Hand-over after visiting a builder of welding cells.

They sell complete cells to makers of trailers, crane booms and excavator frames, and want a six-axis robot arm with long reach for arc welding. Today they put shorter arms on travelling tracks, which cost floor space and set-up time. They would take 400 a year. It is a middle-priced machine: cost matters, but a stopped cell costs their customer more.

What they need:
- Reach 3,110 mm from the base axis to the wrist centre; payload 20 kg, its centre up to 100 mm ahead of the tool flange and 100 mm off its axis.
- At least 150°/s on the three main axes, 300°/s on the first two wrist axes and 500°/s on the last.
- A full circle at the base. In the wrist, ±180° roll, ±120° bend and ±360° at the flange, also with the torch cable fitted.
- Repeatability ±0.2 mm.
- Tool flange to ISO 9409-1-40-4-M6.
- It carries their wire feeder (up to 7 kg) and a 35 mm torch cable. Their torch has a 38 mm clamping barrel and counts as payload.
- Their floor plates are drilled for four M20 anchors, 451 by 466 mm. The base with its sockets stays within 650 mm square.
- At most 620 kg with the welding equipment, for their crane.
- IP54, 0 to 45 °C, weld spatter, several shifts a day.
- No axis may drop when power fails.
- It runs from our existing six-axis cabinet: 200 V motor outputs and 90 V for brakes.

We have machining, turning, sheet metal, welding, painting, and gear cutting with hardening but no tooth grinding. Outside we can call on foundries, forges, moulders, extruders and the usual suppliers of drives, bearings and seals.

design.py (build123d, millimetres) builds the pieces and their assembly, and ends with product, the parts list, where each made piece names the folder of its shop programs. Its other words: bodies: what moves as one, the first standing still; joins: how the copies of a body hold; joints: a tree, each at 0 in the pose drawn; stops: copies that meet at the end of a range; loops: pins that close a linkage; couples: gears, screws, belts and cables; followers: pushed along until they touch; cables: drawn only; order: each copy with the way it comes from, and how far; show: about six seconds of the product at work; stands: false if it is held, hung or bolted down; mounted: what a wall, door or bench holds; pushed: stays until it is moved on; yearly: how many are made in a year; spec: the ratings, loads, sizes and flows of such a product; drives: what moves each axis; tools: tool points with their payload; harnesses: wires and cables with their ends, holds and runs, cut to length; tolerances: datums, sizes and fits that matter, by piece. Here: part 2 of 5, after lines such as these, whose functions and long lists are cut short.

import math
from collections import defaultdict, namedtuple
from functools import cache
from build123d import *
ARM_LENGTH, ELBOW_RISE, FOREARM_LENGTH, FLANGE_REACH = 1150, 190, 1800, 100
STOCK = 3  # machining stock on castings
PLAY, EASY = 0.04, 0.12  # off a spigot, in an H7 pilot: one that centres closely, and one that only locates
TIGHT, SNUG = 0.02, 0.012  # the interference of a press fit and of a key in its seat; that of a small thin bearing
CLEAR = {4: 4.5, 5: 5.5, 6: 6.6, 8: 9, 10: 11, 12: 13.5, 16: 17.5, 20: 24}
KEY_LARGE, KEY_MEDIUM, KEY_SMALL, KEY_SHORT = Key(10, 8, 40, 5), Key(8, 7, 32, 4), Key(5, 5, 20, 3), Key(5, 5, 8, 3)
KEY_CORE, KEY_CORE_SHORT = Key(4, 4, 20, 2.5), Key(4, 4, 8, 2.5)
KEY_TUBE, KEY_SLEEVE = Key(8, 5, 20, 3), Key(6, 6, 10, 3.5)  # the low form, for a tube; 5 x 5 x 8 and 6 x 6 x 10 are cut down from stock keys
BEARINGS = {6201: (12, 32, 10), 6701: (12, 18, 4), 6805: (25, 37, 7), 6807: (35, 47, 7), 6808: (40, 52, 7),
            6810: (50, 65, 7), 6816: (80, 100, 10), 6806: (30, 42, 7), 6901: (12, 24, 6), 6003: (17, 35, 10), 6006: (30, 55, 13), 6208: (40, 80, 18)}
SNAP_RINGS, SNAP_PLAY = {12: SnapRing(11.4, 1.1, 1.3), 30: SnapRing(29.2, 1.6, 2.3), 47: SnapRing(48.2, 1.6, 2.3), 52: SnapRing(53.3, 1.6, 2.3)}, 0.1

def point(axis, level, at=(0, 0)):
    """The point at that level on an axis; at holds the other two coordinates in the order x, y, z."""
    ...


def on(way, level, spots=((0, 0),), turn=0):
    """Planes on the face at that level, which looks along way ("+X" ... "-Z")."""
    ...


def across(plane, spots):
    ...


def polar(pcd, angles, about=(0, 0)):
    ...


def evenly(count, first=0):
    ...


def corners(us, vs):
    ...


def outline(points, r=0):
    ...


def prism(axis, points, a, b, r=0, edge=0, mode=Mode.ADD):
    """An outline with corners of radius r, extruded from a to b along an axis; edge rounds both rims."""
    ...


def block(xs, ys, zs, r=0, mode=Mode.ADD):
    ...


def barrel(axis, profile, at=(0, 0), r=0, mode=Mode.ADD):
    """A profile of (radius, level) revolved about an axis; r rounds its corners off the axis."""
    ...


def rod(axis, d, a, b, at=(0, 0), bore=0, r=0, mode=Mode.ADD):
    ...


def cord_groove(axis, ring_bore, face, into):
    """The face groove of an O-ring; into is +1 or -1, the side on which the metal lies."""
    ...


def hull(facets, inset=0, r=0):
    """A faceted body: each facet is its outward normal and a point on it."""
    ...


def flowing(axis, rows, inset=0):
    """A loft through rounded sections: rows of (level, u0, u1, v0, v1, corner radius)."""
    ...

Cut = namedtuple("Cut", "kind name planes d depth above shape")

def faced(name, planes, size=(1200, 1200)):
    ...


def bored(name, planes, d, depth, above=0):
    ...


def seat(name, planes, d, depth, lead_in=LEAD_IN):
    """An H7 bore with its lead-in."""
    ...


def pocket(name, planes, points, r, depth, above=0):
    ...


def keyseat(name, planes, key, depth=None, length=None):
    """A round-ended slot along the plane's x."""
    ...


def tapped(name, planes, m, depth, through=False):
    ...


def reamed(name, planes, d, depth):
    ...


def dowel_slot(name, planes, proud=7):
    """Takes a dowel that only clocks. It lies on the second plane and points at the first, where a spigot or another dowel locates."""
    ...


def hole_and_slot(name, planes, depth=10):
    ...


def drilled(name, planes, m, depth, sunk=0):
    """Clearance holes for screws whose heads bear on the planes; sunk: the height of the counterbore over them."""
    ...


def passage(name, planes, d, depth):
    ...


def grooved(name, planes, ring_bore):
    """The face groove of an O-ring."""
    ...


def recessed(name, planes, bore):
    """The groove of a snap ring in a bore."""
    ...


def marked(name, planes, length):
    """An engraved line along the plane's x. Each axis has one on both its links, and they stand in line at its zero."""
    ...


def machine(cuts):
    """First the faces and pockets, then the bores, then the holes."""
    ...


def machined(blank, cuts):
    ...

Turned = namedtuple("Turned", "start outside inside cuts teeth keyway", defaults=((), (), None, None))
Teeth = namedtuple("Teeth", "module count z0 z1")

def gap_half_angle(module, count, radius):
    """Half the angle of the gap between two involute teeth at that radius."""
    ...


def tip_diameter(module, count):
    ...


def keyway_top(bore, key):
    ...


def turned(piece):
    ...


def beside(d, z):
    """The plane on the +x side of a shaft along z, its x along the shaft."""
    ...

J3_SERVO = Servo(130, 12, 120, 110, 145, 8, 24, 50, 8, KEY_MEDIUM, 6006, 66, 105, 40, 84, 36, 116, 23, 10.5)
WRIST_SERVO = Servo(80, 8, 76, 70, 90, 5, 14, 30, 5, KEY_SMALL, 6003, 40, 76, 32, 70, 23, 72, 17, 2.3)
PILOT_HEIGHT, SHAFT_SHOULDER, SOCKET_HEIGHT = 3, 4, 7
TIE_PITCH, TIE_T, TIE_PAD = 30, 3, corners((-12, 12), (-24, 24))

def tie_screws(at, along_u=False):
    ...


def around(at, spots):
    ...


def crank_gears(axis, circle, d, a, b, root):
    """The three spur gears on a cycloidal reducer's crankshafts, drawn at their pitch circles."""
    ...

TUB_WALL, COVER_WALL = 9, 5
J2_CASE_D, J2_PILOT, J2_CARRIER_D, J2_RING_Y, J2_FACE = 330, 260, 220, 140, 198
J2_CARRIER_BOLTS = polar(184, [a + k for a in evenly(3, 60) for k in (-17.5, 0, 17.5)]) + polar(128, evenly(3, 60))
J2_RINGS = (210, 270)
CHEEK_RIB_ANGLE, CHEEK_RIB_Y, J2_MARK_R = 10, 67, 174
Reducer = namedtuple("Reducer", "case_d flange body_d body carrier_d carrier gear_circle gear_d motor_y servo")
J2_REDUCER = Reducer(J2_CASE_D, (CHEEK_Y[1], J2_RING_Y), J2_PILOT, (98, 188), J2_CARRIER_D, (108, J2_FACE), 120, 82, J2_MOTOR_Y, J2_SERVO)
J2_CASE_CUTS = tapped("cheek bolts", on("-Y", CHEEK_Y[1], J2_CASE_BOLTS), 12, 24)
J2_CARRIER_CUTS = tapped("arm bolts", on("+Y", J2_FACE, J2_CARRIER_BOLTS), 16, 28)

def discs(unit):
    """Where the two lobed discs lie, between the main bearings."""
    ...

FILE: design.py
def reducer_case(unit, ring, cuts):
    with BuildPart() as part:
        rod("Y", unit.case_d, *unit.flange, r=1.5)
        rod("Y", unit.body_d - PLAY, *unit.body)
        rod("Y", unit.carrier_d + 0.1, unit.body[0], unit.carrier[1], mode=Mode.SUBTRACT)
        rod("Y", unit.carrier_d + 20, discs(unit)[0][0] - 0.05, discs(unit)[1][1] + 0.05, mode=Mode.SUBTRACT)
        cord_groove("Y", ring, unit.flange[0], 1)
        machine(cuts)
    return part.part


def reducer_carrier(unit, ring, cuts):
    face = unit.carrier[1]
    with BuildPart() as part:
        rod("Y", unit.carrier_d - PLAY, *unit.carrier, bore=unit.servo.shaft + 20)
        for span in discs(unit):
            rod("Y", unit.carrier_d + 18, *span, bore=unit.carrier_d - 10)
        for at in polar(unit.gear_circle, evenly(3)):
            rod("Y", unit.gear_d + 4, face - 19, face, at, mode=Mode.SUBTRACT)
        crank_gears("Y", unit.gear_circle, unit.gear_d, face - 17, face - 4, face - 19)
        cord_groove("Y", ring, face, -1)
        machine(cuts)
    return part.part


def input_length(unit):
    return unit.carrier[1] - 3 - unit.motor_y


def reducer_input(unit):
    """The input gear that comes with the reducer, on the motor's shaft; its teeth are drawn at the pitch circle."""
    s, end = unit.servo, input_length(unit)
    with BuildPart() as part:
        add(turned(Turned(SHAFT_SHOULDER, [(s.shaft + 16, s.shaft_l + 8), (s.shaft - 4, end - 16), (unit.gear_circle - unit.gear_d - 1, end)],
                          [(s.shaft, s.shaft_l + 1), (CLEAR[s.end_tap], end)])))
        block((0, keyway_top(s.shaft, s.key)), (-s.key.b / 2, s.key.b / 2), (0, s.shaft_l), mode=Mode.SUBTRACT)
    return part.part


def make_j2_reducer_case():
    return reducer_case(J2_REDUCER, J2_RINGS[1], J2_CASE_CUTS)


def make_j2_reducer_carrier():
    return reducer_carrier(J2_REDUCER, J2_RINGS[0], J2_CARRIER_CUTS)


def make_j2_reducer_input():
    return reducer_input(J2_REDUCER)


# ================================================================ lower arm (frame ARM)
ARM_WALL = 9
HUB_D, HUB_Y, HUB_WEB = 330, (143, 280), 224
CROWN_D, CROWN_Y, CROWN_WEB = 222, (101, 212), 126
J3_AT = (0, ARM_LENGTH)
ARM_ROWS = [(z, -half, half, y0, y1, 20) for z, half, y0, y1 in (  # height, half width, near and far face
    (45, 156, 150, 277), (130, 129, 151, 283), (215, 104, 154, 289), (300, 90, 159, 292), (420, 85, 162, 289), (560, 83, 155, 274),
    (700, 82, 144, 257), (840, 82, 132, 242), (960, 83, 123, 230), (1050, 90, 119, 220), (1135, 106, 118, 209))]
CORE_HOLES, CORE_HOLE_D = [(0, 420), (0, 640), (0, 860)], 56
ARM_TIES = on("+Y", 297, [(0, 300)], -90) + on("+Y", 284, [(0, 530)], -90) + on("+Y", 259, [(-20, 750)], -65)  # pads
DRAIN_ANGLES, DRAIN_CIRCLE, DRAIN_D, CORE_STAY = (200, 250, 290, 340), 248, 20, (0, ARM_LENGTH - 123)
J3_CARRIER_D, J3_FACE = 160, 106
J3_CARRIER_BOLTS = polar(130, [a + k for a in evenly(3, 60) for k in (-18, 0, 18)]) + polar(88, evenly(3, 60))
# A lug of the elbow casing reaches over the arm with a buffer on each flank; each meets a lug of the arm 2 degrees past the end of the range.
J3_STOP_R, J3_STOP_Y, J3_BUFFER_HEIGHT, LUG_FLANKS, J3_FRONT_STOP = 175, 130, 15, (14, 33), 66
J3_REAR_STOP, REAR_PAD_X, REAR_PAD_DROP = -199, -92, 125
J3_BUFFERS = [Plane(Rot(0, -LUG_FLANKS[0], 0) * on("-Z", 0, [(J3_STOP_R, J3_STOP_Y)])[0].location),
              Plane(Rot(0, -J3_REAR_STOP, 0) * on("+X", REAR_PAD_X - J3_BUFFER_HEIGHT, [(J3_STOP_Y, -REAR_PAD_DROP)], 90)[0].location)]
J3_STOP_FACE = [(p.X, p.Z) for u in (-35, 21) for p in [(Pos(0, 0, ARM_LENGTH) * Rot(0, J3_FRONT_STOP, 0) * J3_BUFFERS[0].location * Pos(u, 0, J3_BUFFER_HEIGHT)).position]]
J2_POINTER_Y, J3_POINTER_Y, J3_MARK_R = 109, (103, 111), 132


@cache
def arm_core():
    with BuildPart() as part:
        add(flowing("Z", ARM_ROWS, ARM_WALL))
        rod("Y", HUB_D - 22, 0, 400, mode=Mode.SUBTRACT)
        rod("Y", CROWN_D - 12, 0, 400, J3_AT, mode=Mode.SUBTRACT)
        for at in CORE_HOLES:
            rod("Y", CORE_HOLE_D, 200, 330, at)
    return part.part


@cache
def lower_arm_casting():
    with BuildPart() as lugs:
        prism("X", [(165, 186), (152, 186), (124, 276), (124, 288), (165, 288)], 58, 104, r=3, edge=2)  # the lug that meets the J2 buffer, and its ledge
        block((40, 124), (136, 176), (178, 192), r=3)
        prism("Y", [(44, 1035), *J3_STOP_FACE, (107, 962), (86, 925), (74, 925)], 114, 152, r=3, edge=2)  # the ribbed lug and the pad that meet the J3 buffers
        prism("Y", [(58, 1024), (81, 945), (97, 984)], 105, 118, r=2, mode=Mode.SUBTRACT)
        block((REAR_PAD_X, -60), (114, 152), (ARM_LENGTH - REAR_PAD_DROP - 20, ARM_LENGTH - REAR_PAD_DROP + 20), r=2)
        prism("Z", [(-180, J2_POINTER_Y), (-168, J2_POINTER_Y), (-168, 146), (-158, 146), (-158, 170), (-180, 170)], -8, 8, r=2)  # the pointers of J2 and J3
        prism("Y", around(J3_AT, [(-18, 102), (18, 102), (5, J3_MARK_R + 6), (-5, J3_MARK_R + 6)]), *J3_POINTER_Y, r=2)
    with BuildPart() as part:
        add(flowing("Z", ARM_ROWS))
        rod("Y", HUB_D, HUB_Y[0] - STOCK, HUB_Y[1], r=8)
        rod("Y", CROWN_D, CROWN_Y[0] - STOCK, CROWN_Y[1], J3_AT, r=8)
        add(lugs.part)
        for pad in ARM_TIES:
            extrude(pad.offset(STOCK) * outline(TIE_PAD, 6), -12 - STOCK)
        add(arm_core(), mode=Mode.SUBTRACT)
        barrel("Y", [(0, HUB_WEB + STOCK), (136, HUB_WEB + STOCK), (144, 320), (0, 320)], r=12, mode=Mode.SUBTRACT)
        barrel("Y", [(0, 120), (144, 120), (140, J2_FACE - 6), (0, J2_FACE - 6)], r=5, mode=Mode.SUBTRACT)
        barrel("Y", [(0, CROWN_WEB + STOCK), (90, CROWN_WEB + STOCK), (96, 250), (0, 250)], J3_AT, r=8, mode=Mode.SUBTRACT)
        for at in [*polar(DRAIN_CIRCLE, DRAIN_ANGLES), CORE_STAY]:
            rod("Y", DRAIN_D, 100, 250, at, mode=Mode.SUBTRACT)
    return part.part


ARM_PLUGS = on("+Y", HUB_WEB, [(40, 0)]) + on("+Y", CROWN_WEB, [(30, ARM_LENGTH)])
LOWER_ARM_CUTS = [
    *bored("hub face", on("-Y", HUB_Y[0]), HUB_D + 2, 0, STOCK),
    *seat("J2 pilot", on("-Y", J2_FACE - 6), J2_CARRIER_D, 6),
    *bored("J2 draw bolt room", on("-Y", J2_FACE), 44, 10),
    *bored("crown face", on("-Y", CROWN_Y[0], [J3_AT]), CROWN_D + 2, 0, STOCK),
    *seat("J3 pilot", on("-Y", CROWN_Y[0], [J3_AT]), J3_CARRIER_D, J3_FACE - CROWN_Y[0]),
    *bored("J3 draw bolt room", on("-Y", J3_FACE, [J3_AT]), 36, 8),
    *bored("J2 bolt face", on("+Y", HUB_WEB), 220, 0, STOCK),
    *drilled("J2 bolts", on("+Y", HUB_WEB, J2_CARRIER_BOLTS), 16, HUB_WEB - J2_FACE),
    *bored("J3 bolt face", on("+Y", CROWN_WEB, [J3_AT]), 156, 0, STOCK),
    *drilled("J3 bolts", on("+Y", CROWN_WEB, around(J3_AT, J3_CARRIER_BOLTS)), 12, CROWN_WEB - J3_FACE),
    *tapped("J2 grease plug", ARM_PLUGS[:1], 12, HUB_WEB - J2_FACE, through=True),
    *tapped("J3 grease plug", ARM_PLUGS[1:], 12, CROWN_WEB - J3_FACE, through=True),
    *tapped("hoisting hole", on("+Z", ARM_LENGTH + CROWN_D / 2, [(0, 165)]), 16, 21, through=True),
    *marked("J2 zero", on("-Y", J2_POINTER_Y, [(-J2_MARK_R, 0)]), 14),
    *marked("J3 zero", on("+Y", J3_POINTER_Y[1], [(0, ARM_LENGTH + J3_MARK_R + 2)], 90), 10),
    *[cut for pad in ARM_TIES for cut in bored("tie pad", [pad], 56, 0, STOCK) + tapped("tie screws", across(pad, tie_screws((0, 0))), 6, 17, through=True)]]


def make_lower_arm():
    return machined(lower_arm_casting(), LOWER_ARM_CUTS)


# ================================================================ elbow casing, its covers and J3 (frame ELBOW)
PLATE_X, PLATE_EDGE, PLATE_TOP = (95, 128), 112, 304
TRAY_Y, DRUM_Y, FAR_WALL_Y, J3_RING_Y = -20, 55, 108, 98
ELBOW_SIDE, ELBOW_REAR, ELBOW_ROOF, SHELF_Z = -228, -155, 294, 142
DRUM_D, J3_CASE_D, J3_PILOT = 274, 272, 200
J3_CASE_BOLTS, J3_RINGS = polar(236, evenly(12, 15)), (150, 208)
J4_AT = (0, ELBOW_RISE)
WRIST_MOTOR_ANGLES, WRIST_MOTOR_CIRCLE = {4: 225, 5: 135, 6: 45}, 120
WRIST_MOTORS = polar(WRIST_MOTOR_CIRCLE, WRIST_MOTOR_ANGLES.values(), J4_AT)
WRIST_MOTOR_PAD = [(-83, -83), (-1, -83), (-1, 1), (83, 1), (83, 83), (-83, 83)]
GEAR_CASE_SCREWS = polar(262, (152, 216, 250)) + polar(250, [268]) + polar(236, (-33, 30, 50, 130))
ELBOW_FACETS = [((0, -1, 0), (0, ELBOW_SIDE, 0)), ((-1, 0, 0), (ELBOW_REAR, 0, 0)), ((0, 0, 1), (0, 0, ELBOW_ROOF)), ((0, 0, -1), (0, 0, -80)),
                ((0, 1, 0), (0, FAR_WALL_Y, 0)), ((1, 0, 0), (160, 0, 0)), ((-1, 0, -1), (ELBOW_REAR, 0, 26)), ((0, -0.42, -1), (0, ELBOW_SIDE, -46)),
                ((0, -1, 0.27), (0, ELBOW_SIDE, 212)), ((-0.8, -0.3, 1), (ELBOW_REAR, ELBOW_SIDE, 216))]
PLATE_OUTLINE = [(-224, -60), (DRUM_Y - 3, -60), (DRUM_Y - 3, 82), (PLATE_EDGE, 106), (PLATE_EDGE, PLATE_TOP + STOCK), (-220, PLATE_TOP + STOCK), (-236, 92)]
SIDE_SCREWS, FRONT_SCREWS = [(85, 50), (85, 130), (85, 200)], [(-212, 20), (-208, -34), (-95, -48)]
REAR_OPENING, REAR_SCREWS = [(-50, 90), (32, 90), (32, 156), (94, 156), (94, 284), (-50, 284)], [(45, 137), (101, 149), (101, 215), (101, 280)]
STOP_LUG = polar(2 * J3_STOP_R + 38, LUG_FLANKS) + polar(2 * J3_STOP_R - 38, LUG_FLANKS[::-1])
STOP_HEAD = [*STOP_LUG[:2], *[(p.X, p.Z) for u in (-20, 18) for p in [J3_BUFFERS[1].from_local_coords((u, 0))]], STOP_LUG[3]]
COVER_FACET, COVER_STRIP = ((0.11, -1, 0.14), (-9, ELBOW_SIDE, 212)), 70  # the cover's side falls away behind the strip of its screws
SPARE_HOLES = on("+X", 150, [(-8, -50), (14, -42)])  # blanked, for a hose bracket
ELBOW_PLUGS = on("+X", 150, [(-62, 10), (-37, -26), (-8, 34)])  # two blanked ways for tool air and signals, and the J3 grease outlet
ELBOW_DRAINS = [(-124, 105), (-115, 172), (60, 172)]
EQUIPMENT_SCREWS = [(112, y) for y in (-175, -137, -99)]
ELBOW_TIE_AT, ELBOW_ENTRY, ROOF_TIE = (13, 46), (13, 108), on("+Z", PLATE_TOP, [(40, 42)], 50)[0]


@cache
def elbow_casing_casting():
    with BuildPart() as tray:
        add(hull(ELBOW_FACETS[:7], r=6))
        block((ELBOW_REAR - STOCK, ELBOW_REAR + 12), (-40, FAR_WALL_Y - 0.5), (30, ELBOW_ROOF - 0.5))
        block((-200, PLATE_X[0] + 5), (TRAY_Y - STOCK, 200), (-200, 400), mode=Mode.INTERSECT)
        block((-220, 220), (DRUM_Y - 3, 200), (-200, SHELF_Z), r=5, mode=Mode.SUBTRACT)
        prism("X", REAR_OPENING, -200, 200, r=5, mode=Mode.SUBTRACT)
        block((ELBOW_REAR + 14, 200), (-60, FAR_WALL_Y - 8), (SHELF_Z + 8, ELBOW_ROOF - 8), r=4, mode=Mode.SUBTRACT)
        block((ELBOW_REAR + 14, 200), (-60, DRUM_Y - 12), (60, 200), r=4, mode=Mode.SUBTRACT)
        barrel("Y", [(0, TRAY_Y - STOCK), (102, TRAY_Y - STOCK), (104, 0), (120, 0), (122, 10), (DRUM_D / 2 - 1, 10), (DRUM_D / 2, DRUM_Y + STOCK), (0, DRUM_Y + STOCK)], r=3)
        block((-120, 120), (-60, 9), (96, 140), r=3, mode=Mode.SUBTRACT)  # lets the tools by to the J4 motor's seat
        prism("Y", [(67, -140), (140, -140), (140, 320), (85, 320), (85, 262), (67, 240)], -40, TRAY_Y + 1, mode=Mode.SUBTRACT)  # cast low beside the plate
    with BuildPart() as lug:
        for y, section in ((22, [(150, -14), (146, 44), (112, 44), (112, -14)]), (104, STOP_LUG)):
            with BuildSketch(Plane.XZ.offset(-y)):
                add(outline(section, 3))
        loft(ruled=True)
        prism("Y", STOP_HEAD, 104, J3_STOP_Y + 17, r=3)
        prism("Y", [(104, 60), (134, 40), (152, 60), (146, 108), (104, 108)], 46, PLATE_EDGE - 1, r=4)  # the web to the plate
        rod("Y", J3_CASE_D + 10, DRUM_Y - 2, 200, mode=Mode.SUBTRACT)
        rod("X", 246, 100, 300, J4_AT, mode=Mode.SUBTRACT)  # the gear case slides by
    with BuildPart() as chin:  # closes the cover's front under the plate
        prism("X", [(-216, -52), (-148, -80), (DRUM_Y - 4, -80), (DRUM_Y - 4, -52)], *PLATE_X)
        prism("Y", [(PLATE_X[0] + 3, -82), (PLATE_X[1] + 2, -82), (PLATE_X[1] + 2, -58)], -250, 100, mode=Mode.SUBTRACT)
    with BuildPart() as part:
        prism("X", PLATE_OUTLINE, PLATE_X[0], PLATE_X[1] + STOCK, r=8)
        prism("X", around(J4_AT, WRIST_MOTOR_PAD), PLATE_X[0] - STOCK, PLATE_X[0], r=12)
        add(tray.part)
        block((76, PLATE_X[0]), (ELBOW_SIDE + COVER_WALL, ELBOW_SIDE + 28), (38, 210))  # the rib under the cover's side screws
        prism("X", [(-84, -42), (-14, -59), (40, -59), (40, 48), (-84, 48)], PLATE_X[1], 150 + STOCK, r=14)  # the block of the ports
        add([lug.part, chin.part])
        extrude(ROOF_TIE * outline(TIE_PAD, 6), -14)
        rod("Y", J3_PILOT - 2 * STOCK, 27, 70, mode=Mode.SUBTRACT)
        barrel("Y", [(0, -30), (32, -30), (32, -4), (56, -2), (60, 11), (88, 13), (88, 40), (0, 40)], mode=Mode.SUBTRACT)
        for at in WRIST_MOTORS:
            rod("X", 56, 80, 140, at, mode=Mode.SUBTRACT)
        prism("Y", corners((15, 52), (20, 41)), -13, 14, r=3, mode=Mode.SUBTRACT)  # the bay in which the grease way ends
        for at in ELBOW_DRAINS:
            rod("Y", DRAIN_D, 20, FAR_WALL_Y + 1, at, mode=Mode.SUBTRACT)
    return part.part


ELBOW_CASING_CUTS = [
    *bored("drum face", on("+Y", DRUM_Y), DRUM_D + 2, 0, 61),
    *seat("J3 reducer pilot", on("+Y", DRUM_Y), J3_PILOT, 31),
    *marked("J3 zero", on("+Y", FAR_WALL_Y, [(0, SHELF_Z + 10)], 90), 22),
    *pocket("tray face", on("-Y", TRAY_Y), [(-180, -125), (68, -125), (68, 240), (86, 262), (86, 320), (-180, 320)], 11, 0, STOCK),
    *seat("J3 motor pilot", on("-Y", TRAY_Y), J3_SERVO.pilot, 4),
    *tapped("J3 motor screws", on("-Y", TRAY_Y, polar(J3_SERVO.pcd, evenly(4, 45))), 8, 21),
    *tapped("side screws", on("-Y", ELBOW_SIDE + COVER_WALL, SIDE_SCREWS), 6, 14),
    *pocket("wrist motor face", on("-X", PLATE_X[0], [J4_AT]), [(y, -z) for y, z in WRIST_MOTOR_PAD], 11, 0, STOCK),
    *seat("wrist motor pilots", on("-X", PLATE_X[0], WRIST_MOTORS), WRIST_SERVO.pilot, 4),
    *tapped("wrist motor screws", on("-X", PLATE_X[0], [p for at in WRIST_MOTORS for p in polar(WRIST_SERVO.pcd, evenly(4, 45), at)]), 5, 14),
    *pocket("front face", on("+X", PLATE_X[1]), [(-255, -80), (-88, -80), (-88, 50), (14, 50), (14, 110), (135, 110), (135, 325), (-255, 325)], 11, 0, STOCK),
    *bored("gear case seat", on("+X", PLATE_X[1], [J4_AT]), 229, 0, STOCK),
    *bored("pinion ways", on("+X", PLATE_X[1], WRIST_MOTORS), 62, PLATE_X[1] - PLATE_X[0] - 3),
    *seat("core bearing", on("+X", PLATE_X[1], [J4_AT]), BEARINGS[6201][1] - TIGHT, BEARINGS[6201][2]),
    *bored("bearing relief", on("+X", PLATE_X[1] - BEARINGS[6201][2], [J4_AT]), 26, 1.5),
    *bored("port faces", ELBOW_PLUGS, 25, 0, STOCK),
    *tapped("ports", ELBOW_PLUGS, 16, 19),
    *bored("spare hole faces", SPARE_HOLES, 11, 0, STOCK),
    *tapped("spare holes", SPARE_HOLES, 6, 12),
    *passage("tool ways", ELBOW_PLUGS[:2], 12, 56),
    *passage("grease way", ELBOW_PLUGS[2:], 8, 104),
    *tapped("gear case screws", on("+X", PLATE_X[1], around(J4_AT, GEAR_CASE_SCREWS)), 10, 22),
    *drilled("front screws", on("+X", PLATE_X[1], FRONT_SCREWS), 6, PLATE_X[1] - PLATE_X[0]),
    *faced("rear face", on("-X", ELBOW_REAR)),
    *tapped("rear plate screws", on("-X", ELBOW_REAR, REAR_SCREWS), 5, 11),
    *tapped("tie screws", on("-X", ELBOW_REAR, tie_screws(ELBOW_TIE_AT, True)), 6, 12),
    *pocket("top", on("+Z", PLATE_TOP, [(sum(PLATE_X) / 2, -54)], turn=90), corners((-172, 172), (-24, 24)), 11, 0, STOCK),
    *tapped("equipment screws", on("+Z", PLATE_TOP, EQUIPMENT_SCREWS), 8, 18),
    *tapped("roof tie screws", across(ROOF_TIE, tie_screws((0, 0))), 6, 18, through=True),
    *tapped("buffers", J3_BUFFERS, 8, 16)]


def make_elbow_casing():
    return machined(elbow_casing_casting(), ELBOW_CASING_CUTS)


def cover_facet(inset):
    with BuildPart() as part:
        block((-120, COVER_STRIP + inset), (-260, -180), (100, 320))
        split(bisect_by=Plane(COVER_FACET[1], z_dir=COVER_FACET[0]).offset(-inset))
    return part.part


@cache
def elbow_cover_casting():
    with BuildPart() as room:
        add(hull(ELBOW_FACETS, COVER_WALL, r=4))
        add(cover_facet(COVER_WALL), mode=Mode.SUBTRACT)
        for y, z in FRONT_SCREWS:
            prism("X", corners((y - 30, y + 9), (z - 9, z + 9)) if y < -200 else corners((y - 9, y + 9), (z - 40, z + 9)), 72, 170, r=6, mode=Mode.SUBTRACT)
    with BuildPart() as part:
        add(hull(ELBOW_FACETS, r=8))
        add([room.part, cover_facet(0)], mode=Mode.SUBTRACT)
        block((-200, PLATE_X[0] + STOCK), (-300, TRAY_Y + STOCK), (-200, 400), mode=Mode.INTERSECT)
    return part.part


ELBOW_COVER_CUTS = [*faced("tray edge", on("+Y", TRAY_Y)), *faced("plate edge", on("+X", PLATE_X[0])),
                    *tapped("front screws", on("+X", PLATE_X[0], FRONT_SCREWS), 6, 15), *drilled("side screws", on("-Y", ELBOW_SIDE, SIDE_SCREWS), 6, COVER_WALL)]


def make_elbow_cover():
    return machined(elbow_cover_casting(), ELBOW_COVER_CUTS)


REAR_PLATE_T, ENTRY_D, ENTRY_LIP = 3, 30, 2


def entry_notch(d):
    """The harness is laid into the rear plate from the cover's side."""
    with BuildSketch() as sketch:
        SlotCenterPoint((TRAY_Y, ELBOW_ENTRY[1]), ELBOW_ENTRY, d)
        split(bisect_by=Plane.YZ.offset(TRAY_Y))
    return sketch.sketch


def make_entry_grommet():
    with BuildPart() as part:
        extrude(entry_notch(ENTRY_D), REAR_PLATE_T)
        for z in (-ENTRY_LIP, REAR_PLATE_T):
            extrude(Plane.XY.offset(z) * entry_notch(ENTRY_D + 2 * ENTRY_LIP), ENTRY_LIP)
        rod("Z", 25, -ENTRY_LIP, REAR_PLATE_T + ENTRY_LIP, ELBOW_ENTRY, mode=Mode.SUBTRACT)
    return part.part


def make_blanking_plug():
    with BuildPart() as part:
        rod("Z", DRAIN_D + 0.6, -8, 0, bore=DRAIN_D - 4)
        rod("Z", DRAIN_D + 4, 0, 2)
    return part.part


def rear_plate_flat():
    with BuildSketch() as sketch:
        add(outline([(TRAY_Y, 34), (52, 34), (52, SHELF_Z), (FAR_WALL_Y, SHELF_Z), (FAR_WALL_Y, ELBOW_ROOF - 2), (TRAY_Y, ELBOW_ROOF - 2)], 5))
        add(entry_notch(ENTRY_D), mode=Mode.SUBTRACT)
        with Locations(*REAR_SCREWS):
            Circle(CLEAR[5] / 2, mode=Mode.SUBTRACT)
        with Locations(*tie_screws(ELBOW_TIE_AT, True)):
            Circle(CLEAR[6] / 2, mode=Mode.SUBTRACT)
    return sketch.sketch


def make_rear_plate():
    with BuildPart() as part:
        extrude(rear_plate_flat(), REAR_PLATE_T)
    return part.part


J3_REDUCER = Reducer(J3_CASE_D, (DRUM_Y, J3_RING_Y), J3_PILOT, (26, 90), J3_CARRIER_D, (32, J3_FACE), 86, 58, TRAY_Y, J3_SERVO)
J3_CASE_CUTS = drilled("casing bolts", on("+Y", J3_RING_Y - 12, J3_CASE_BOLTS), 10, J3_RING_Y - 12 - DRUM_Y, sunk=12)
J3_CARRIER_CUTS = tapped("arm bolts", on("+Y", J3_FACE, J3_CARRIER_BOLTS), 12, 24)
ELBOW_CASING_CUTS += tapped("J3 reducer bolts", on("+Y", DRUM_Y, J3_CASE_BOLTS), 10, 23)


def make_j3_reducer_case():
    return reducer_case(J3_REDUCER, J3_RINGS[1], J3_CASE_CUTS)


def make_j3_reducer_carrier():
    return reducer_carrier(J3_REDUCER, J3_RINGS[0], J3_CARRIER_CUTS)


def make_j3_reducer_input():
    return reducer_input(J3_REDUCER)


# ================================================================ gear case, J4 and forearm (frame FOREARM)
GEAR_ROOM_D, GEAR_ROOM_X, GEAR_CASE_RING = 184, 194, 190
GEAR_CASE_PLUGS = on("+Y", 105, [(185, 0)]) + on("+Z", 105, [(185, 0)])  # grease in and out
J4_CASE_D, J4_CARRIER_D, J4_X, J4_FACE = 140, 100, (208, 250), 254
J4_CASE_SCREWS, HUB_CIRCLE = polar(124, evenly(8, 22.5)), 68
HUB_SCREWS, HUB_DOWELS = polar(HUB_CIRCLE, evenly(10, 18)), polar(HUB_CIRCLE, (0, 180))
J4_PINION_AT, OUTBOARD_SEAT = polar(WRIST_MOTOR_CIRCLE, [WRIST_MOTOR_ANGLES[4]]), 7
NOSE_X, ROOT_X, BAND_X, NECK_X = 270, 294, (1214, 1229), 1230
ADAPTER_SCREWS, ADAPTER_DOWEL, ADAPTER_D, ADAPTER_FLANGE = polar(184, evenly(8, 22.5)), polar(184, [0]), 204, 12
ROOT_POCKETS, TIP_POCKETS = evenly(6, 30), evenly(4, 45)
ROOT_SCREWS = polar(150, [a + k for a in ROOT_POCKETS for k in (-7, 7)])
TIP_SCREWS = polar(105, [a + k for a in TIP_POCKETS for k in (-7, 7)])
ROOT_DOWELS, TIP_DOWELS = polar(150, (0, 180)), polar(105, (0, 180))
ROOT_SEAT, TIP_SEAT = ROOT_X + 32, BAND_X[0] - 24  # the milled ends of the scoops, on which the washers lie
FOREARM_OUTSIDE = [(88, 326), (84, 352), (74, 392), (66, 440), (63, 520), (60, 720), (58, 900), (56, 1080), (55, 1160), (58, 1186)]  # radius, x
FOREARM_INSIDE = [(42, BAND_X[0] + STOCK), (42, 1090), (47.5, 1040), (49, 900), (50.5, 720), (52.5, 520), (52.5, 450), (55, 400), (55, ROOT_X - STOCK)]  # the wall grows toward the root, which feeds it
SUPPORT_X, SUPPORT_PAD, SUPPORT_EYE = 970, 66, 274
SUPPORT_SCREWS = tie_screws((SUPPORT_X - 31, 0))


@cache
def gear_case_casting():
    back = PLATE_X[1] - STOCK
    with BuildPart() as part:
        barrel("X", [(0, back - 10), (113, back - 10), (112, 170), (101, 172), (100, 202), (87, 204), (87, 238), (ADAPTER_D / 2 - 0.5, 243), (ADAPTER_D / 2 - 0.5, NOSE_X + 10), (0, NOSE_X + 10)], r=4)
        for y, z in GEAR_CASE_SCREWS:
            with BuildSketch(Plane.YZ.offset(back)):
                SlotCenterPoint((0.88 * y, 0.88 * z), (y, z), 26)
            extrude(amount=160 + STOCK - back)
        for plug in GEAR_CASE_PLUGS:
            extrude(plug * Face(Wire.make_circle(11)), -14)
        block((176, 228), (-108, -80), (-5, 5), r=3)  # the cross of ribs
        block((192, 201), (-107, -90), (-20, 20), r=3)
        prism("X", corners((-66, 10), (-135, -95)), back, 158, r=8)  # the ledge over the ports
        block((back, NOSE_X + STOCK), (-200, 200), (-200, 200), mode=Mode.INTERSECT)
        rod("X", GEAR_ROOM_D, 100, GEAR_ROOM_X, r=3, mode=Mode.SUBTRACT)
        rod("X", 84, 100, 300, mode=Mode.SUBTRACT)
        rod("X", J4_CASE_D - 2 * STOCK, J4_X[0] + STOCK, 300, mode=Mode.SUBTRACT)
    return part.part


GEAR_CASE_DOWELS = polar(209, (90, 180))
GEAR_CASE_CUTS = [
    *faced("casing face", on("-X", PLATE_X[1])),
    *hole_and_slot("dowel", on("-X", PLATE_X[1], GEAR_CASE_DOWELS)),
    *grooved("O-ring", on("-X", PLATE_X[1]), GEAR_CASE_RING),
    *seat("J4 pinion bearing", on("-X", GEAR_ROOM_X, J4_PINION_AT), BEARINGS[6901][1] - SNUG, OUTBOARD_SEAT),
    *bored("draw bolt room", on("-X", GEAR_ROOM_X, J4_PINION_AT), 20, J4_X[0] - GEAR_ROOM_X + 1),
    *tapped("grease plugs", GEAR_CASE_PLUGS, 12, 14, through=True),
    *faced("nose", on("+X", NOSE_X)),
    *seat("J4 reducer seat", on("+X", NOSE_X), J4_CASE_D, NOSE_X - J4_X[0]),
    *tapped("J4 reducer screws", on("+X", J4_X[0], J4_CASE_SCREWS), 6, J4_X[0] - GEAR_ROOM_X, through=True),
    *tapped("adapter screws", on("+X", NOSE_X, ADAPTER_SCREWS), 8, 20),
    *reamed("adapter dowel", on("+X", NOSE_X, ADAPTER_DOWEL), 6, 10),
    *drilled("casing screws", on("+X", 160, GEAR_CASE_SCREWS), 10, 160 - PLATE_X[1], sunk=14)]
ELBOW_CASING_CUTS += reamed("gear case dowels", on("+X", PLATE_X[1], around(J4_AT, GEAR_CASE_DOWELS)), 6, 10)


def make_gear_case():
    return machined(gear_case_casting(), GEAR_CASE_CUTS)


# The turned pieces of the forearm have their z along its x. Elbow gears
SPUR_MODULE, ELBOW_FACE = 1.5, 11
MOTOR_TEETH, SHAFT_TEETH = {4: 25, 5: 31, 6: 37}, {4: 55, 5: 49, 6: 43}  # each pinion passes the gears behind its own
GEAR_PLANES = {6: 130, 5: 153, 4: 180}
CORE_D, MIDDLE_TUBE, OUTER_TUBE, SLEEVE_D = 12, (21, 30), (47, 55), 45
PINION_RECESS = 22


def motor_pinion(axis):
    z0 = GEAR_PLANES[axis] - PLATE_X[0]
    z1 = z0 + ELBOW_FACE
    return Turned(SHAFT_SHOULDER, [(26, z0), (tip_diameter(SPUR_MODULE, MOTOR_TEETH[axis]), z1)], [(WRIST_SERVO.shaft, z1 - 8.5), (PINION_RECESS, z1)], (),
                  Teeth(SPUR_MODULE, MOTOR_TEETH[axis], z0, z1), KEY_SMALL)


def shaft_gear(axis, bore, key, *hub):
    outside = [(tip_diameter(SPUR_MODULE, SHAFT_TEETH[axis]), ELBOW_FACE), *hub]
    return Turned(0, outside, [(bore, outside[-1][1])], (), Teeth(SPUR_MODULE, SHAFT_TEETH[axis], 0, ELBOW_FACE), key)


J4_PINION, J5_PINION, J6_PINION = (motor_pinion(axis) for axis in (4, 5, 6))
J4_GEAR, J5_GEAR, J6_GEAR = shaft_gear(4, SLEEVE_D, KEY_SLEEVE), shaft_gear(5, MIDDLE_TUBE[1], KEY_TUBE, (42, 21)), shaft_gear(6, CORE_D, KEY_CORE_SHORT)
# The long J4 pinion runs with its far end in a bearing of the gear case.
OUTBOARD_Z = GEAR_ROOM_X + OUTBOARD_SEAT - BEARINGS[6901][2] - PLATE_X[0]
JOURNAL_END = OUTBOARD_Z + BEARINGS[6901][2] + 1
PINION_JOURNAL = Turned(J4_PINION.inside[0][1], [(PINION_RECESS + TIGHT, J4_PINION.teeth.z1), (BEARINGS[6901][0] - PLAY / 2, JOURNAL_END)], [(CLEAR[5], JOURNAL_END)])


def make_pinion_journal():
    return turned(PINION_JOURNAL)


def make_j4_pinion():
    return turned(J4_PINION)


def make_j5_pinion():
    return turned(J5_PINION)


def make_j6_pinion():
    return turned(J6_PINION)

def make_j4_gear():
    return turned(J4_GEAR)


def make_j5_gear():
    return turned(J5_GEAR)


def make_j6_gear():
    return turned(J6_GEAR)


J4_CASE_CUTS = drilled("screws", on("+X", J4_X[1] - 8, J4_CASE_SCREWS), 6, J4_X[1] - 8 - J4_X[0], sunk=8)
J4_CARRIER_CUTS = drilled("coupling screws", on("-X", J4_X[0] + 8, HUB_SCREWS), 6, J4_FACE - J4_X[0] - 8, sunk=6)
HUB_SPIGOT, HUB_FLANGE_D, HUB_FLANGE, HUB_NECK, COUPLING_END = 55, 80, 8, 40, J4_FACE + 56
COUPLING_CUTS = tapped("reducer screws", on("-X", J4_FACE, HUB_SCREWS), 6, 14) + tapped("hub screws", on("+X", COUPLING_END, HUB_SCREWS), 6, 14)


def make_j4_reducer_case():
    with BuildPart() as part:
        rod("X", J4_CASE_D - PLAY, *J4_X, bore=J4_CARRIER_D + 0.1)
        rod("X", J4_CARRIER_D + 10, 219.95, 238.05, mode=Mode.SUBTRACT)
        machine(J4_CASE_CUTS)
    return part.part


def make_j4_reducer_carrier():
    with BuildPart() as part:
        rod("X", J4_CARRIER_D, J4_X[0] + 2, J4_FACE, bore=SLEEVE_D + 5.1)
        rod("X", J4_CARRIER_D + 9, 220, 238, bore=90)  # lobed discs
        rod("X", HUB_SPIGOT, J4_FACE - 5, J4_FACE, mode=Mode.SUBTRACT)
        rod("X", SLEEVE_D + 11, 219.95, 232.05, mode=Mode.SUBTRACT)
        machine(J4_CARRIER_CUTS)
    return part.part


def make_j4_reducer_input():
    x = GEAR_PLANES[4]
    with BuildPart() as part:
        rod("Z", SLEEVE_D, x - 4, x + ELBOW_FACE, bore=35)
        rod("Z", SLEEVE_D + 5, x + ELBOW_FACE, J4_FACE - 6, bore=35)
        rod("Z", SLEEVE_D + 10, 220, 232, bore=35)  # eccentrics
        rod("Z", SLEEVE_D + 1, x - 1.85, x, bore=42.5, mode=Mode.SUBTRACT)
        machine(keyseat("keyseat", beside(SLEEVE_D, x + ELBOW_FACE / 2), KEY_SLEEVE))
    return part.part


def make_shaft_circlip():
    """DIN 471, 45 x 1.75."""
    with BuildPart() as part:
        rod("Z", 51, 0, 1.75, bore=42.5)
        block((-30, 0), (-2, 2), (0, 1.75), mode=Mode.SUBTRACT)
    return part.part


def make_coupling():
    """Stiff in torsion and free of play, it takes up what the aluminium forearm grows more than the steel shaft."""
    r, x0, x1 = HUB_FLANGE_D / 2, J4_FACE + 18, COUPLING_END - 18
    with BuildPart() as part:
        rod("X", HUB_FLANGE_D, J4_FACE, COUPLING_END, bore=46)
        rod("X", HUB_SPIGOT - PLAY, J4_FACE - 4, J4_FACE, bore=46)
        rod("X", HUB_SPIGOT, COUPLING_END - 5, COUPLING_END, mode=Mode.SUBTRACT)
        rod("X", 2 * r - 14, x0, x1, mode=Mode.SUBTRACT)
        for x in range(x0 + 1, x1, 4):  # the folds of the bellows
            rod("X", 2 * r + 2, x, x + 2, bore=2 * r - 12, mode=Mode.SUBTRACT)
        machine(COUPLING_CUTS)
    return part.part


FOREARM_ADAPTER = Turned(NOSE_X - 5, [(J4_CASE_D - EASY, NOSE_X), (ADAPTER_D, NOSE_X + ADAPTER_FLANGE), (168, ROOT_X)], [(96, ROOT_X)],
                         drilled("screws", on("+Z", NOSE_X + ADAPTER_FLANGE, ADAPTER_SCREWS), 8, ADAPTER_FLANGE) + tapped("forearm screws", on("+Z", ROOT_X, ROOT_SCREWS), 8, 18.5)
                         + reamed("dowels", on("+Z", ROOT_X, ROOT_DOWELS), 6, 10) + reamed("gear case dowel", on("+Z", NOSE_X + ADAPTER_FLANGE, ADAPTER_DOWEL), 6, ADAPTER_FLANGE - 1))
# A hub is TIG-welded to each end of the outer shaft, on a mandrel; it holds a bearing of the middle shaft
TUBE_HUB = Turned(-4, [(HUB_SPIGOT - PLAY, 0), (HUB_FLANGE_D, HUB_FLANGE), (OUTER_TUBE[1], HUB_NECK), (OUTER_TUBE[0] - EASY, HUB_NECK + 10)],
                  [(BEARINGS[6806][1] - TIGHT, BEARINGS[6806][2] - 4), (39, HUB_NECK + 10)],
                  drilled("screws", on("+Z", HUB_FLANGE, HUB_SCREWS), 6, HUB_FLANGE) + dowel_slot("dowel", on("-Z", 0, [(0, 0), HUB_DOWELS[0]])))


def make_forearm_adapter():
    return turned(FOREARM_ADAPTER)


def make_tube_hub():
    return turned(TUBE_HUB)


def scoops(angles, sections):
    """Pockets for screw heads that run out along the tube: sections of (x, floor radius, width)."""
    with BuildPart() as scoop:
        for x, floor, width in sections:
            with BuildSketch(Plane.YZ.offset(x)):
                with Locations((floor + 25, 0)):
                    RectangleRounded(50, width, 7)
        loft(ruled=True)
    for angle in angles:
        add(scoop.part.rotate(Axis.X, angle), mode=Mode.SUBTRACT)


@cache
def forearm_casting():
    x0, x1 = ROOT_X - STOCK, BAND_X[0] + STOCK
    skin = [(x, r) for r, x in FOREARM_OUTSIDE]
    with BuildPart() as part:
        with BuildSketch():
            with BuildLine():
                Spline(*skin[:5], tangents=((1, 0), (1, -0.015)))
                Spline(*skin[4:9])
                Polyline(*skin[8:], (x1, skin[-1][1]), *[(x, r) for r, x in FOREARM_INSIDE], (x0, skin[0][1]), skin[0])
            make_face()
        revolve(axis=Axis.X)
        scoops(ROOT_POCKETS, [(ROOT_SEAT + STOCK, 65, 42), (388, 66, 36), (440, 67, 16)])
        scoops(TIP_POCKETS, [(1075, 57, 20), (1105, 46, 27), (TIP_SEAT - STOCK, 46, 29)])
        prism("Z", corners((SUPPORT_X - 43, SUPPORT_X - 3), (-24, 24)), 50.5, SUPPORT_PAD, r=6)
        prism("Z", corners((470, 640), (-20, 20)), 57, 70, r=8, edge=3)  # equipment pad
        block((480, 630), (-11, 11), (40, 59), r=5, mode=Mode.SUBTRACT)  # cored out to the tube's wall
    return part.part


def scoop_seats(name, angles, x, radius, floor, width, length):
    """A slot across the end of each scoop, cut from outside."""
    return [Cut("slot", name, [Plane(Rot(angle - 90, 0, 0) * on("+Z", radius, [(x, 0)], 90)[0].location)], width, radius - floor, 0, length) for angle in angles]


SCOOP_SEATS = scoop_seats("root seat", ROOT_POCKETS, ROOT_SEAT + 5, 88.5, 66, 10, 46) + scoop_seats("tip seat", TIP_POCKETS, TIP_SEAT - 4, 58.5, 46.5, 8, 32)
FOREARM_CUTS = [
    *SCOOP_SEATS,
    *marked("J4 zero", on("-Y", -FOREARM_OUTSIDE[-1][0], [(BAND_X[0] - 9, 0)]), 20),
    *faced("root face", on("-X", ROOT_X)),
    *drilled("root screws", on("-X", ROOT_X, ROOT_SCREWS), 8, ROOT_SEAT + STOCK - ROOT_X),
    *hole_and_slot("root dowel", on("-X", ROOT_X, ROOT_DOWELS)),
    *faced("tip face", on("+X", BAND_X[0])),
    *drilled("tip screws", on("+X", BAND_X[0], TIP_SCREWS), 5, BAND_X[0] - TIP_SEAT + STOCK),
    *hole_and_slot("tip dowel", on("+X", BAND_X[0], TIP_DOWELS)),
    *tapped("support screws", on("+Z", SUPPORT_PAD, SUPPORT_SCREWS), 6, 12)]


def make_forearm():
    return machined(forearm_casting(), FOREARM_CUTS)


BAND_D, BAND_SPLIT, BAND_NOSE = 120, 82, NECK_X + 3
BAND_CUTS = tapped("forearm screws", on("-X", BAND_X[0], TIP_SCREWS), 5, 11.5) + reamed("dowels", on("-X", BAND_X[0], TIP_DOWELS), 6, 8)


def make_roll_bearing_outer_ring():
    with BuildPart() as part:
        rod("X", BAND_D, *BAND_X, r=0.8)
        barrel("X", [(0, BAND_X[0]), (BAND_SPLIT / 2 + 0.05, BAND_X[0]), (BAND_SPLIT / 2 + 0.05, BAND_X[0] + 3), (BAND_SPLIT / 2 + 4.55, sum(BAND_X) / 2), (BAND_SPLIT / 2 + 0.05, BAND_X[1] - 3),
                     (BAND_SPLIT / 2 + 0.05, BAND_X[1]), (0, BAND_X[1])], mode=Mode.SUBTRACT)
        machine(BAND_CUTS)
    return part.part


def make_roll_bearing_inner_ring():
    r = (BAND_SPLIT - PLAY) / 2
    with BuildPart() as part:
        barrel("X", [(HUB_SPIGOT / 2, BAND_X[0]), (r, BAND_X[0]), (r, BAND_X[0] + 3), (r + 4.5, sum(BAND_X) / 2), (r, BAND_X[1] - 3), (r, BAND_NOSE), (HUB_SPIGOT / 2, BAND_NOSE)])  # with the crossed rollers
        machine(drilled("screws", on("-X", BAND_X[0], HUB_SCREWS), 6, BAND_NOSE - BAND_X[0]) + reamed("dowels", on("-X", BAND_X[0], HUB_DOWELS), 6, BAND_NOSE - BAND_X[0]))
    return part.part


# ================================================================ wrist (frame WRIST)
J5_TEETH, J6_TEETH = 42, 38
J5_STEP, J6_STEP = SPUR_MODULE * J5_TEETH, SPUR_MODULE * J6_TEETH
J5_APEX, J6_APEX = -3 * J5_STEP, -2 * J6_STEP
J5_IDLERS, J6_IDLERS = [(-2 * J5_STEP, 0), (-J5_STEP, 0)], [(-J6_STEP, 0)]
FORK_Y, TRAIN_FLOOR, TRAIN_ROOM, CHEEK_FACE, SIDE_COVER_T = 38, 56, 74, 67, 11
ADAPTER_LENGTH = 40  # the neck's first stretch is a ring of its own, so that the mill's quill reaches the J6 pinion's seat
WRIST_REAR, PILOT_DEPTH = NECK_X + ADAPTER_LENGTH - FOREARM_LENGTH, BAND_NOSE - NECK_X
PILOT_RELIEF = 0.3  # the adapter seats on its shoulder, and its spigot stays off the pilot's floor
PILOT_FLOOR = WRIST_REAR + PILOT_DEPTH + PILOT_RELIEF
WRIST_ADAPTER = Turned(NECK_X, [(102, NECK_X + ADAPTER_LENGTH), (BAND_SPLIT - PLAY, BAND_NOSE + ADAPTER_LENGTH)], [(BAND_SPLIT, BAND_NOSE), (52, BAND_NOSE + ADAPTER_LENGTH)],
                       drilled("screws", on("-Z", BAND_NOSE, HUB_SCREWS), 6, ADAPTER_LENGTH) + hole_and_slot("dowel", on("-Z", BAND_NOSE, HUB_DOWELS), ADAPTER_LENGTH - 2)
                       + marked("J4 zero", on("-X", -51, [(0, NECK_X + 9)], 90), 20))
NECK_ROWS = [(WRIST_REAR - STOCK, -51, 51, 51, 2), (-500, -51, 51, 51, 2), (-460, -50, 50, 50, 2), (-400, -50, 50, 49, 2),  # x, y from and to, half height, fullness
             (-345, -52, 49, 47, 2.2), (-290, -60, 52, 47, 2.8), (-235, -65, 57, 48, 3.6), (-180, -64, 58, 48, 4)]
FORK_GAP = [(100, -150), (100, 150), (-60, 150), (-135, 63), (-60, 0), (-135, -63), (-60, -150)]
J5_CASE_D, J5_FLANGE_D, J5_CARRIER_D, J5_SEAT = 70, 92, 56, 48
J5_CASE_SCREWS, J5_CARRIER_SCREWS = polar(82, evenly(8, 22.5)), polar(41, evenly(8, 22.5))
CARTRIDGE_D, CARTRIDGE_FLANGE, CARTRIDGE_SEAT, CARTRIDGE_NOSE = 50, 71, 48, 28
CARTRIDGE_SCREWS, SHIM_T = polar(60, evenly(4, 45)), 0.5  # the shim is chosen at assembly, and sets the backlash of its bevel pair
PINION_SHOULDER = 30  # from the apex of a bevel pair


def side_outline(half):
    nose = 0.8 * half + 8
    return [(-243, 31 - half), (-186, -half), (nose - 24, -half), (nose, 34 - half), (nose, half - 34), (nose - 24, half), (-186, half), (-243, half - 31)]


def side_screws(half):
    return [(x, side * z) for side in (1, -1) for x, z in ((-234, half - 37), (-180, half - 7), (-114, half - 7), (-47, half - 7), *polar(2 * half - 13, (70, 33 if half == NEAR_HALF else 16)))]


NEAR_HALF, FAR_HALF = 62, 51
NEAR_RIM, FAR_RIM = ([point("Y", y, at) for at in side_outline(half)] for y, half in ((-CHEEK_FACE, NEAR_HALF), (CHEEK_FACE, FAR_HALF)))
WRIST_FACETS = [((0, side, 0), (0, side * (CHEEK_FACE + STOCK), 0)) for side in (1, -1)] + [
    ((far - a).cross(b - a), a) for a, b, far in zip(NEAR_RIM, NEAR_RIM[1:] + NEAR_RIM[:1], FAR_RIM)]


def wrist_neck():
    with BuildPart() as part:
        for x, y0, y1, half, fullness in NECK_ROWS:
            swell = lambda c, s: (abs(c) ** fullness + abs(s) ** fullness) ** (-1 / fullness)
            with BuildSketch(Plane.YZ.offset(x)):
                with BuildLine():
                    Spline(*[((y0 + y1) / 2 + (y1 - y0) / 2 * c * swell(c, s), half * s * swell(c, s)) for c, s in polar(2, evenly(16))], periodic=True)
                make_face()
        loft()
    return part.part


@cache
def wrist_housing_casting():
    with BuildPart() as part:
        add(hull(WRIST_FACETS))
        fillet([edge for edge in part.edges() if abs(edge.center().Y) < 1], 24)
        add(wrist_neck())
        prism("Z", corners((-288, -190), (-6, 50)), -56, -30, r=14, edge=4)  # the grease sump
        block((WRIST_REAR + 1, WRIST_REAR + 21), (-55, -44), (-16, 16), r=3)  # the pad for the J4 mastering gauge
        prism("Y", FORK_GAP, -FORK_Y, FORK_Y, r=12, mode=Mode.SUBTRACT)
        barrel("X", [(0, -600), (24, -600), (24, WRIST_REAR + 24), (42, WRIST_REAR + 34), (41, -420), (37, -330), (37, -256), (20, -249), (20, -130), (0, -130)], r=2, mode=Mode.SUBTRACT)
        block((J5_APEX - 27, J5_APEX + 23), (-30, 30), (-40, 40), r=8, mode=Mode.SUBTRACT)
        rod("Y", CARTRIDGE_D - 2 * STOCK, -80, 0, (J5_APEX, 0), mode=Mode.SUBTRACT)
        rod("Y", CARTRIDGE_D - 2 * STOCK, 0, 80, (J6_APEX, 0), mode=Mode.SUBTRACT)
        rod("Y", 56, -30, 30, (J6_APEX, 0), r=5, mode=Mode.SUBTRACT)
        block((J6_APEX - 26, J6_APEX + 4), (-29, 29), (-27, 27), r=4, mode=Mode.SUBTRACT)
        rod("Y", J5_CASE_D - 2 * STOCK, -80, 0, mode=Mode.SUBTRACT)
        rod("Y", CARTRIDGE_D - 2 * STOCK, 0, 80, mode=Mode.SUBTRACT)
    return part.part


def train_room(way, apex):
    return [Cut("slot", "gear room", on(way, int(way[0] + "1") * CHEEK_FACE, [(apex / 2, 0)]), TRAIN_ROOM, CHEEK_FACE - TRAIN_FLOOR, 0, TRAIN_ROOM - apex)]


J5_PINION_SEAT, J6_PINION_SEAT = J5_APEX - PINION_SHOULDER, J6_APEX - PINION_SHOULDER
PINION_MOUTH = J5_PINION_SEAT - 34
PINION_RINGS = {BEARINGS[number][1]: x - 2 * BEARINGS[number][2] - SNAP_RINGS[BEARINGS[number][1]].groove  # bore: where the groove behind its two bearings starts
                for number, x in ((6807, J6_PINION_SEAT), (6808, J5_PINION_SEAT))}
# Each bevel room has a grease inlet above and an outlet below
BEVEL_PLUGS = [on("+Z", 54, [(J5_APEX + 11, 0), (J6_APEX - 22, 0)]), on("-Z", -54, [(J5_APEX - 14, 15), (J6_APEX - 22, 0)])]
NECK_PLUG = on("-Y", -57, [(-272, -20)])  # drains what creeps past the pinions' bearings
WRIST_HOUSING_CUTS = [
    *faced("near face", on("-Y", -CHEEK_FACE)),
    *train_room("-Y", J5_APEX),
    *bored("J5 reducer flange", on("-Y", -CHEEK_FACE), J5_FLANGE_D + 1, CHEEK_FACE - J5_SEAT),
    *seat("J5 reducer pilot", on("-Y", -J5_SEAT), J5_CASE_D, 14),
    *bored("J5 cartridge flange", on("-Y", -TRAIN_FLOOR, [(J5_APEX, 0)]), CARTRIDGE_FLANGE + 1, TRAIN_FLOOR - CARTRIDGE_SEAT),
    *seat("J5 cartridge", on("-Y", -CARTRIDGE_SEAT, [(J5_APEX, 0)]), CARTRIDGE_D, 22),
    *seat("J5 idler posts", on("-Y", -TRAIN_FLOOR, J5_IDLERS), 12, 4),
    *tapped("J5 idler screws", on("-Y", 4 - TRAIN_FLOOR, J5_IDLERS), 5, 9.5),
    *tapped("J5 reducer screws", on("-Y", -J5_SEAT, J5_CASE_SCREWS), 4, 13, through=True),
    *tapped("J5 cartridge screws", on("-Y", -CARTRIDGE_SEAT, around((J5_APEX, 0), CARTRIDGE_SCREWS)), 4, 10),
    *tapped("near cover screws", on("-Y", -CHEEK_FACE, side_screws(NEAR_HALF)), 5, 11),
    *faced("far face", on("+Y", CHEEK_FACE)),
    *train_room("+Y", J6_APEX),
    *bored("J6 cartridge flanges", on("+Y", TRAIN_FLOOR, [(J6_APEX, 0), (0, 0)]), CARTRIDGE_FLANGE + 1, TRAIN_FLOOR - CARTRIDGE_SEAT),
    *seat("J6 cartridges", on("+Y", CARTRIDGE_SEAT, [(J6_APEX, 0), (0, 0)]), CARTRIDGE_D, 22),
    *seat("J6 idler post", on("+Y", TRAIN_FLOOR, J6_IDLERS), 12, 4),
    *tapped("J6 idler screw", on("+Y", TRAIN_FLOOR - 4, J6_IDLERS), 5, 9.5),
    *tapped("J6 cartridge screws", on("+Y", CARTRIDGE_SEAT, around((J6_APEX, 0), CARTRIDGE_SCREWS)), 4, 10),
    *tapped("pivot cartridge screws", on("+Y", CARTRIDGE_SEAT, CARTRIDGE_SCREWS), 4, 13, through=True),
    *tapped("far cover screws", on("+Y", CHEEK_FACE, side_screws(FAR_HALF)), 5, 11),
    *[cut for plugs in (*BEVEL_PLUGS, NECK_PLUG) for cut in bored("plug faces", plugs, 11, 0, 6) + tapped("plugs", plugs, 6, 9) + passage("grease ways", plugs, 4.2, 30)],
    *tapped("gauge holes", on("-Y", -55, [(WRIST_REAR + 11, z) for z in (-9, 9)]), 5, 7),
    *marked("J5 zero", on("+Z", 53, [(0, FORK_Y + 3)], 90), 10),
    *faced("rear face", on("-X", WRIST_REAR)),
    *seat("adapter pilot", on("-X", WRIST_REAR), BAND_SPLIT, PILOT_FLOOR - WRIST_REAR),
    *bored("mouth", on("-X", PILOT_FLOOR), 55, 26),
    *tapped("roll bearing screws", on("-X", PILOT_FLOOR, HUB_SCREWS), 6, 15),
    *reamed("dowel", on("-X", PILOT_FLOOR, HUB_DOWELS[:1]), 6, 9),
    *bored("J6 pinion way", on("-X", PINION_MOUTH), 44.5, J6_PINION_SEAT + 6 - PINION_MOUTH),
    *seat("J6 pinion bearings", on("-X", PINION_MOUTH), BEARINGS[6807][1], J6_PINION_SEAT - PINION_MOUTH, lead_in=0),
    *bored("J5 pinion way", on("-X", PINION_MOUTH), 48, J5_PINION_SEAT + 8 - PINION_MOUTH),
    *seat("J5 pinion bearings", on("-X", PINION_MOUTH), BEARINGS[6808][1], J5_PINION_SEAT - PINION_MOUTH, lead_in=0),
    *[cut for bore, x in PINION_RINGS.items() for cut in recessed("pinion snap ring", on("-X", x), bore)]]


def make_wrist_housing():
    return machined(wrist_housing_casting(), WRIST_HOUSING_CUTS)


def make_wrist_adapter():
    return turned(WRIST_ADAPTER)


def side_cover_cuts(half, apex):
    """A side cover lies on z = 0."""
    cuts = [Cut("slot", "gear relief", on("-Z", 0, [(apex / 2, 0)]), 70, 1.5, 0, 70 - apex),
            Cut("slot", "screw relief", on("-Z", 1.5, [(apex / 2, 0)]), 26, 6.5, 0, 26 - apex),
            *drilled("screws", on("+Z", SIDE_COVER_T - 4, side_screws(half)), 5, SIDE_COVER_T - 4, sunk=4)]
    return cuts + tapped("grease plugs", on("+Z", SIDE_COVER_T, [(apex - 29, 0), (28, 0)]), 6, SIDE_COVER_T - 1.5, through=True)


NEAR_COVER_CUTS, FAR_COVER_CUTS = side_cover_cuts(NEAR_HALF, J5_APEX), side_cover_cuts(FAR_HALF, J6_APEX)
COVER_CORNER, COVER_EDGE = 24, 1.5


def side_cover(half, cuts):
    with BuildPart() as part:
        prism("Z", side_outline(half), 0, SIDE_COVER_T, r=COVER_CORNER)
        chamfer(part.edges().group_by(Axis.Z)[-1], COVER_EDGE)
        machine(cuts)
    return part.part


def make_near_cover():
    return side_cover(NEAR_HALF, NEAR_COVER_CUTS)


def make_far_cover():
    return side_cover(FAR_HALF, FAR_COVER_CUTS)


GASKET_T, GASKET_GAP = 0.5, 0.4  # free and squeezed


def gasket_flat(half, apex, hub_room):
    with BuildSketch() as sketch:
        add(outline(side_outline(half), COVER_CORNER))
        SlotCenterPoint((apex / 2, 0), (0, 0), TRAIN_ROOM, mode=Mode.SUBTRACT)
        if hub_room:
            Circle(hub_room / 2, mode=Mode.SUBTRACT)
        with Locations(*side_screws(half)):
            Circle(CLEAR[5] / 2, mode=Mode.SUBTRACT)
    return sketch.sketch


def make_near_gasket():
    with BuildPart() as part:
        extrude(gasket_flat(NEAR_HALF, J5_APEX, J5_FLANGE_D + 1), GASKET_T)
    return part.part


def make_far_gasket():
    with BuildPart() as part:
        extrude(gasket_flat(FAR_HALF, J6_APEX, 0), GASKET_T)
    return part.part


# Mitre gears have their apex at z = 0
MITRE_MODULE, MITRE_TEETH, MITRE_FRONT, MITRE_BACK = 2.5, 16, 14, 28
MITRE_PITCH_R = MITRE_MODULE * MITRE_TEETH / 2
MITRE_TIP = (round(2 * (MITRE_PITCH_R + MITRE_MODULE * math.sqrt(0.5)), 1), round(MITRE_PITCH_R - MITRE_MODULE * math.sqrt(0.5), 1))  # diameter, z
MITRE_CONE = (round(MITRE_TIP[0] * MITRE_FRONT / MITRE_TIP[1], 1), MITRE_TIP[1], MITRE_TIP[0])


def mitre_flank(height, side=1):
    """A point of the flank of the gap on +x, so many modules over the pitch cone, on the back cone."""
    back = MITRE_PITCH_R * math.sqrt(2)
    angle = side * math.sqrt(2) * gap_half_angle(MITRE_MODULE, MITRE_TEETH * math.sqrt(2), back + height * MITRE_MODULE)
    rise = height * MITRE_MODULE * math.sqrt(0.5)
    return Vector((MITRE_PITCH_R + rise) * math.cos(angle), (MITRE_PITCH_R + rise) * math.sin(angle), MITRE_PITCH_R - rise)


MITRE_HEIGHTS = (-1.3, 0, 1.1)  # root, pitch cone, past the tip


def mitre(piece, first_gap):
    with BuildPart() as gap:
        for x in (8, 24):
            with BuildSketch(Plane.YZ.offset(x)):
                left, right = ([(p.Y * x / p.X, p.Z * x / p.X) for p in (mitre_flank(h, side) for h in MITRE_HEIGHTS)] for side in (1, -1))
                with BuildLine():
                    ThreePointArc(*left)
                    ThreePointArc(*right)
                    Line(left[0], right[0])
                    Line(left[2], right[2])
                make_face()
        loft(ruled=True)
    with BuildPart() as part:
        add(turned(piece))
        with PolarLocations(0, MITRE_TEETH, start_angle=first_gap):
            add(gap.part, mode=Mode.SUBTRACT)
    return part.part


STUB_D, STUB_END, STUB_KEY_AT = 15, CHEEK_FACE - 0.5, 61.5
STUB_CUTS = keyseat("keyseat", beside(STUB_D, STUB_KEY_AT), KEY_SHORT) + tapped("end screw", on("+Z", STUB_END), 5, 12)
CROSS_BEVEL = Turned(MITRE_FRONT, [MITRE_CONE, (MITRE_TIP[0], MITRE_BACK - 0.5), (28, MITRE_BACK + 0.5), (25 + SNUG, TRAIN_FLOOR - 0.3), (STUB_D, STUB_END)], (), STUB_CUTS)
CORE_BEVEL = Turned(MITRE_FRONT, [MITRE_CONE, (MITRE_TIP[0], MITRE_BACK), (38, PINION_SHOULDER), (35 + TIGHT, 46)], [(CORE_D - TIGHT, 46)], keyway=KEY_CORE)
TUBE_BEVEL = Turned(MITRE_FRONT, [MITRE_CONE, (MITRE_TIP[0], PINION_SHOULDER), (40 + TIGHT, 70)], [(MIDDLE_TUBE[0] + 0.5, PINION_SHOULDER), (MIDDLE_TUBE[1] - TIGHT, 70)],
                    keyseat("key slot", beside(40, 63), KEY_TUBE, depth=7, length=32))
CARTRIDGE = Turned(CARTRIDGE_NOSE + 0.5, [(CARTRIDGE_D, CARTRIDGE_SEAT + SHIM_T), (CARTRIDGE_FLANGE, TRAIN_FLOOR)],
                   [(37, CARTRIDGE_NOSE + 7.5), (34, TRAIN_FLOOR - 7 - PLAY), (37, TRAIN_FLOOR)], drilled("screws", on("+Z", TRAIN_FLOOR - 4.5, CARTRIDGE_SCREWS), 4, 3, sunk=4.5))
BEARING_SPACER = Turned(CARTRIDGE_NOSE + 7.5, [(28.5, TRAIN_FLOOR - 7)], [(25.1, TRAIN_FLOOR - 7)])  # carries the end screw's pull from inner ring to inner ring
IDLER_POST = Turned(TRAIN_FLOOR - 3.5, [(12 - PLAY / 2, TRAIN_FLOOR), (17, TRAIN_FLOOR + 1), (12, CHEEK_FACE - 0.2)], [(CLEAR[5], CHEEK_FACE - 0.2)])
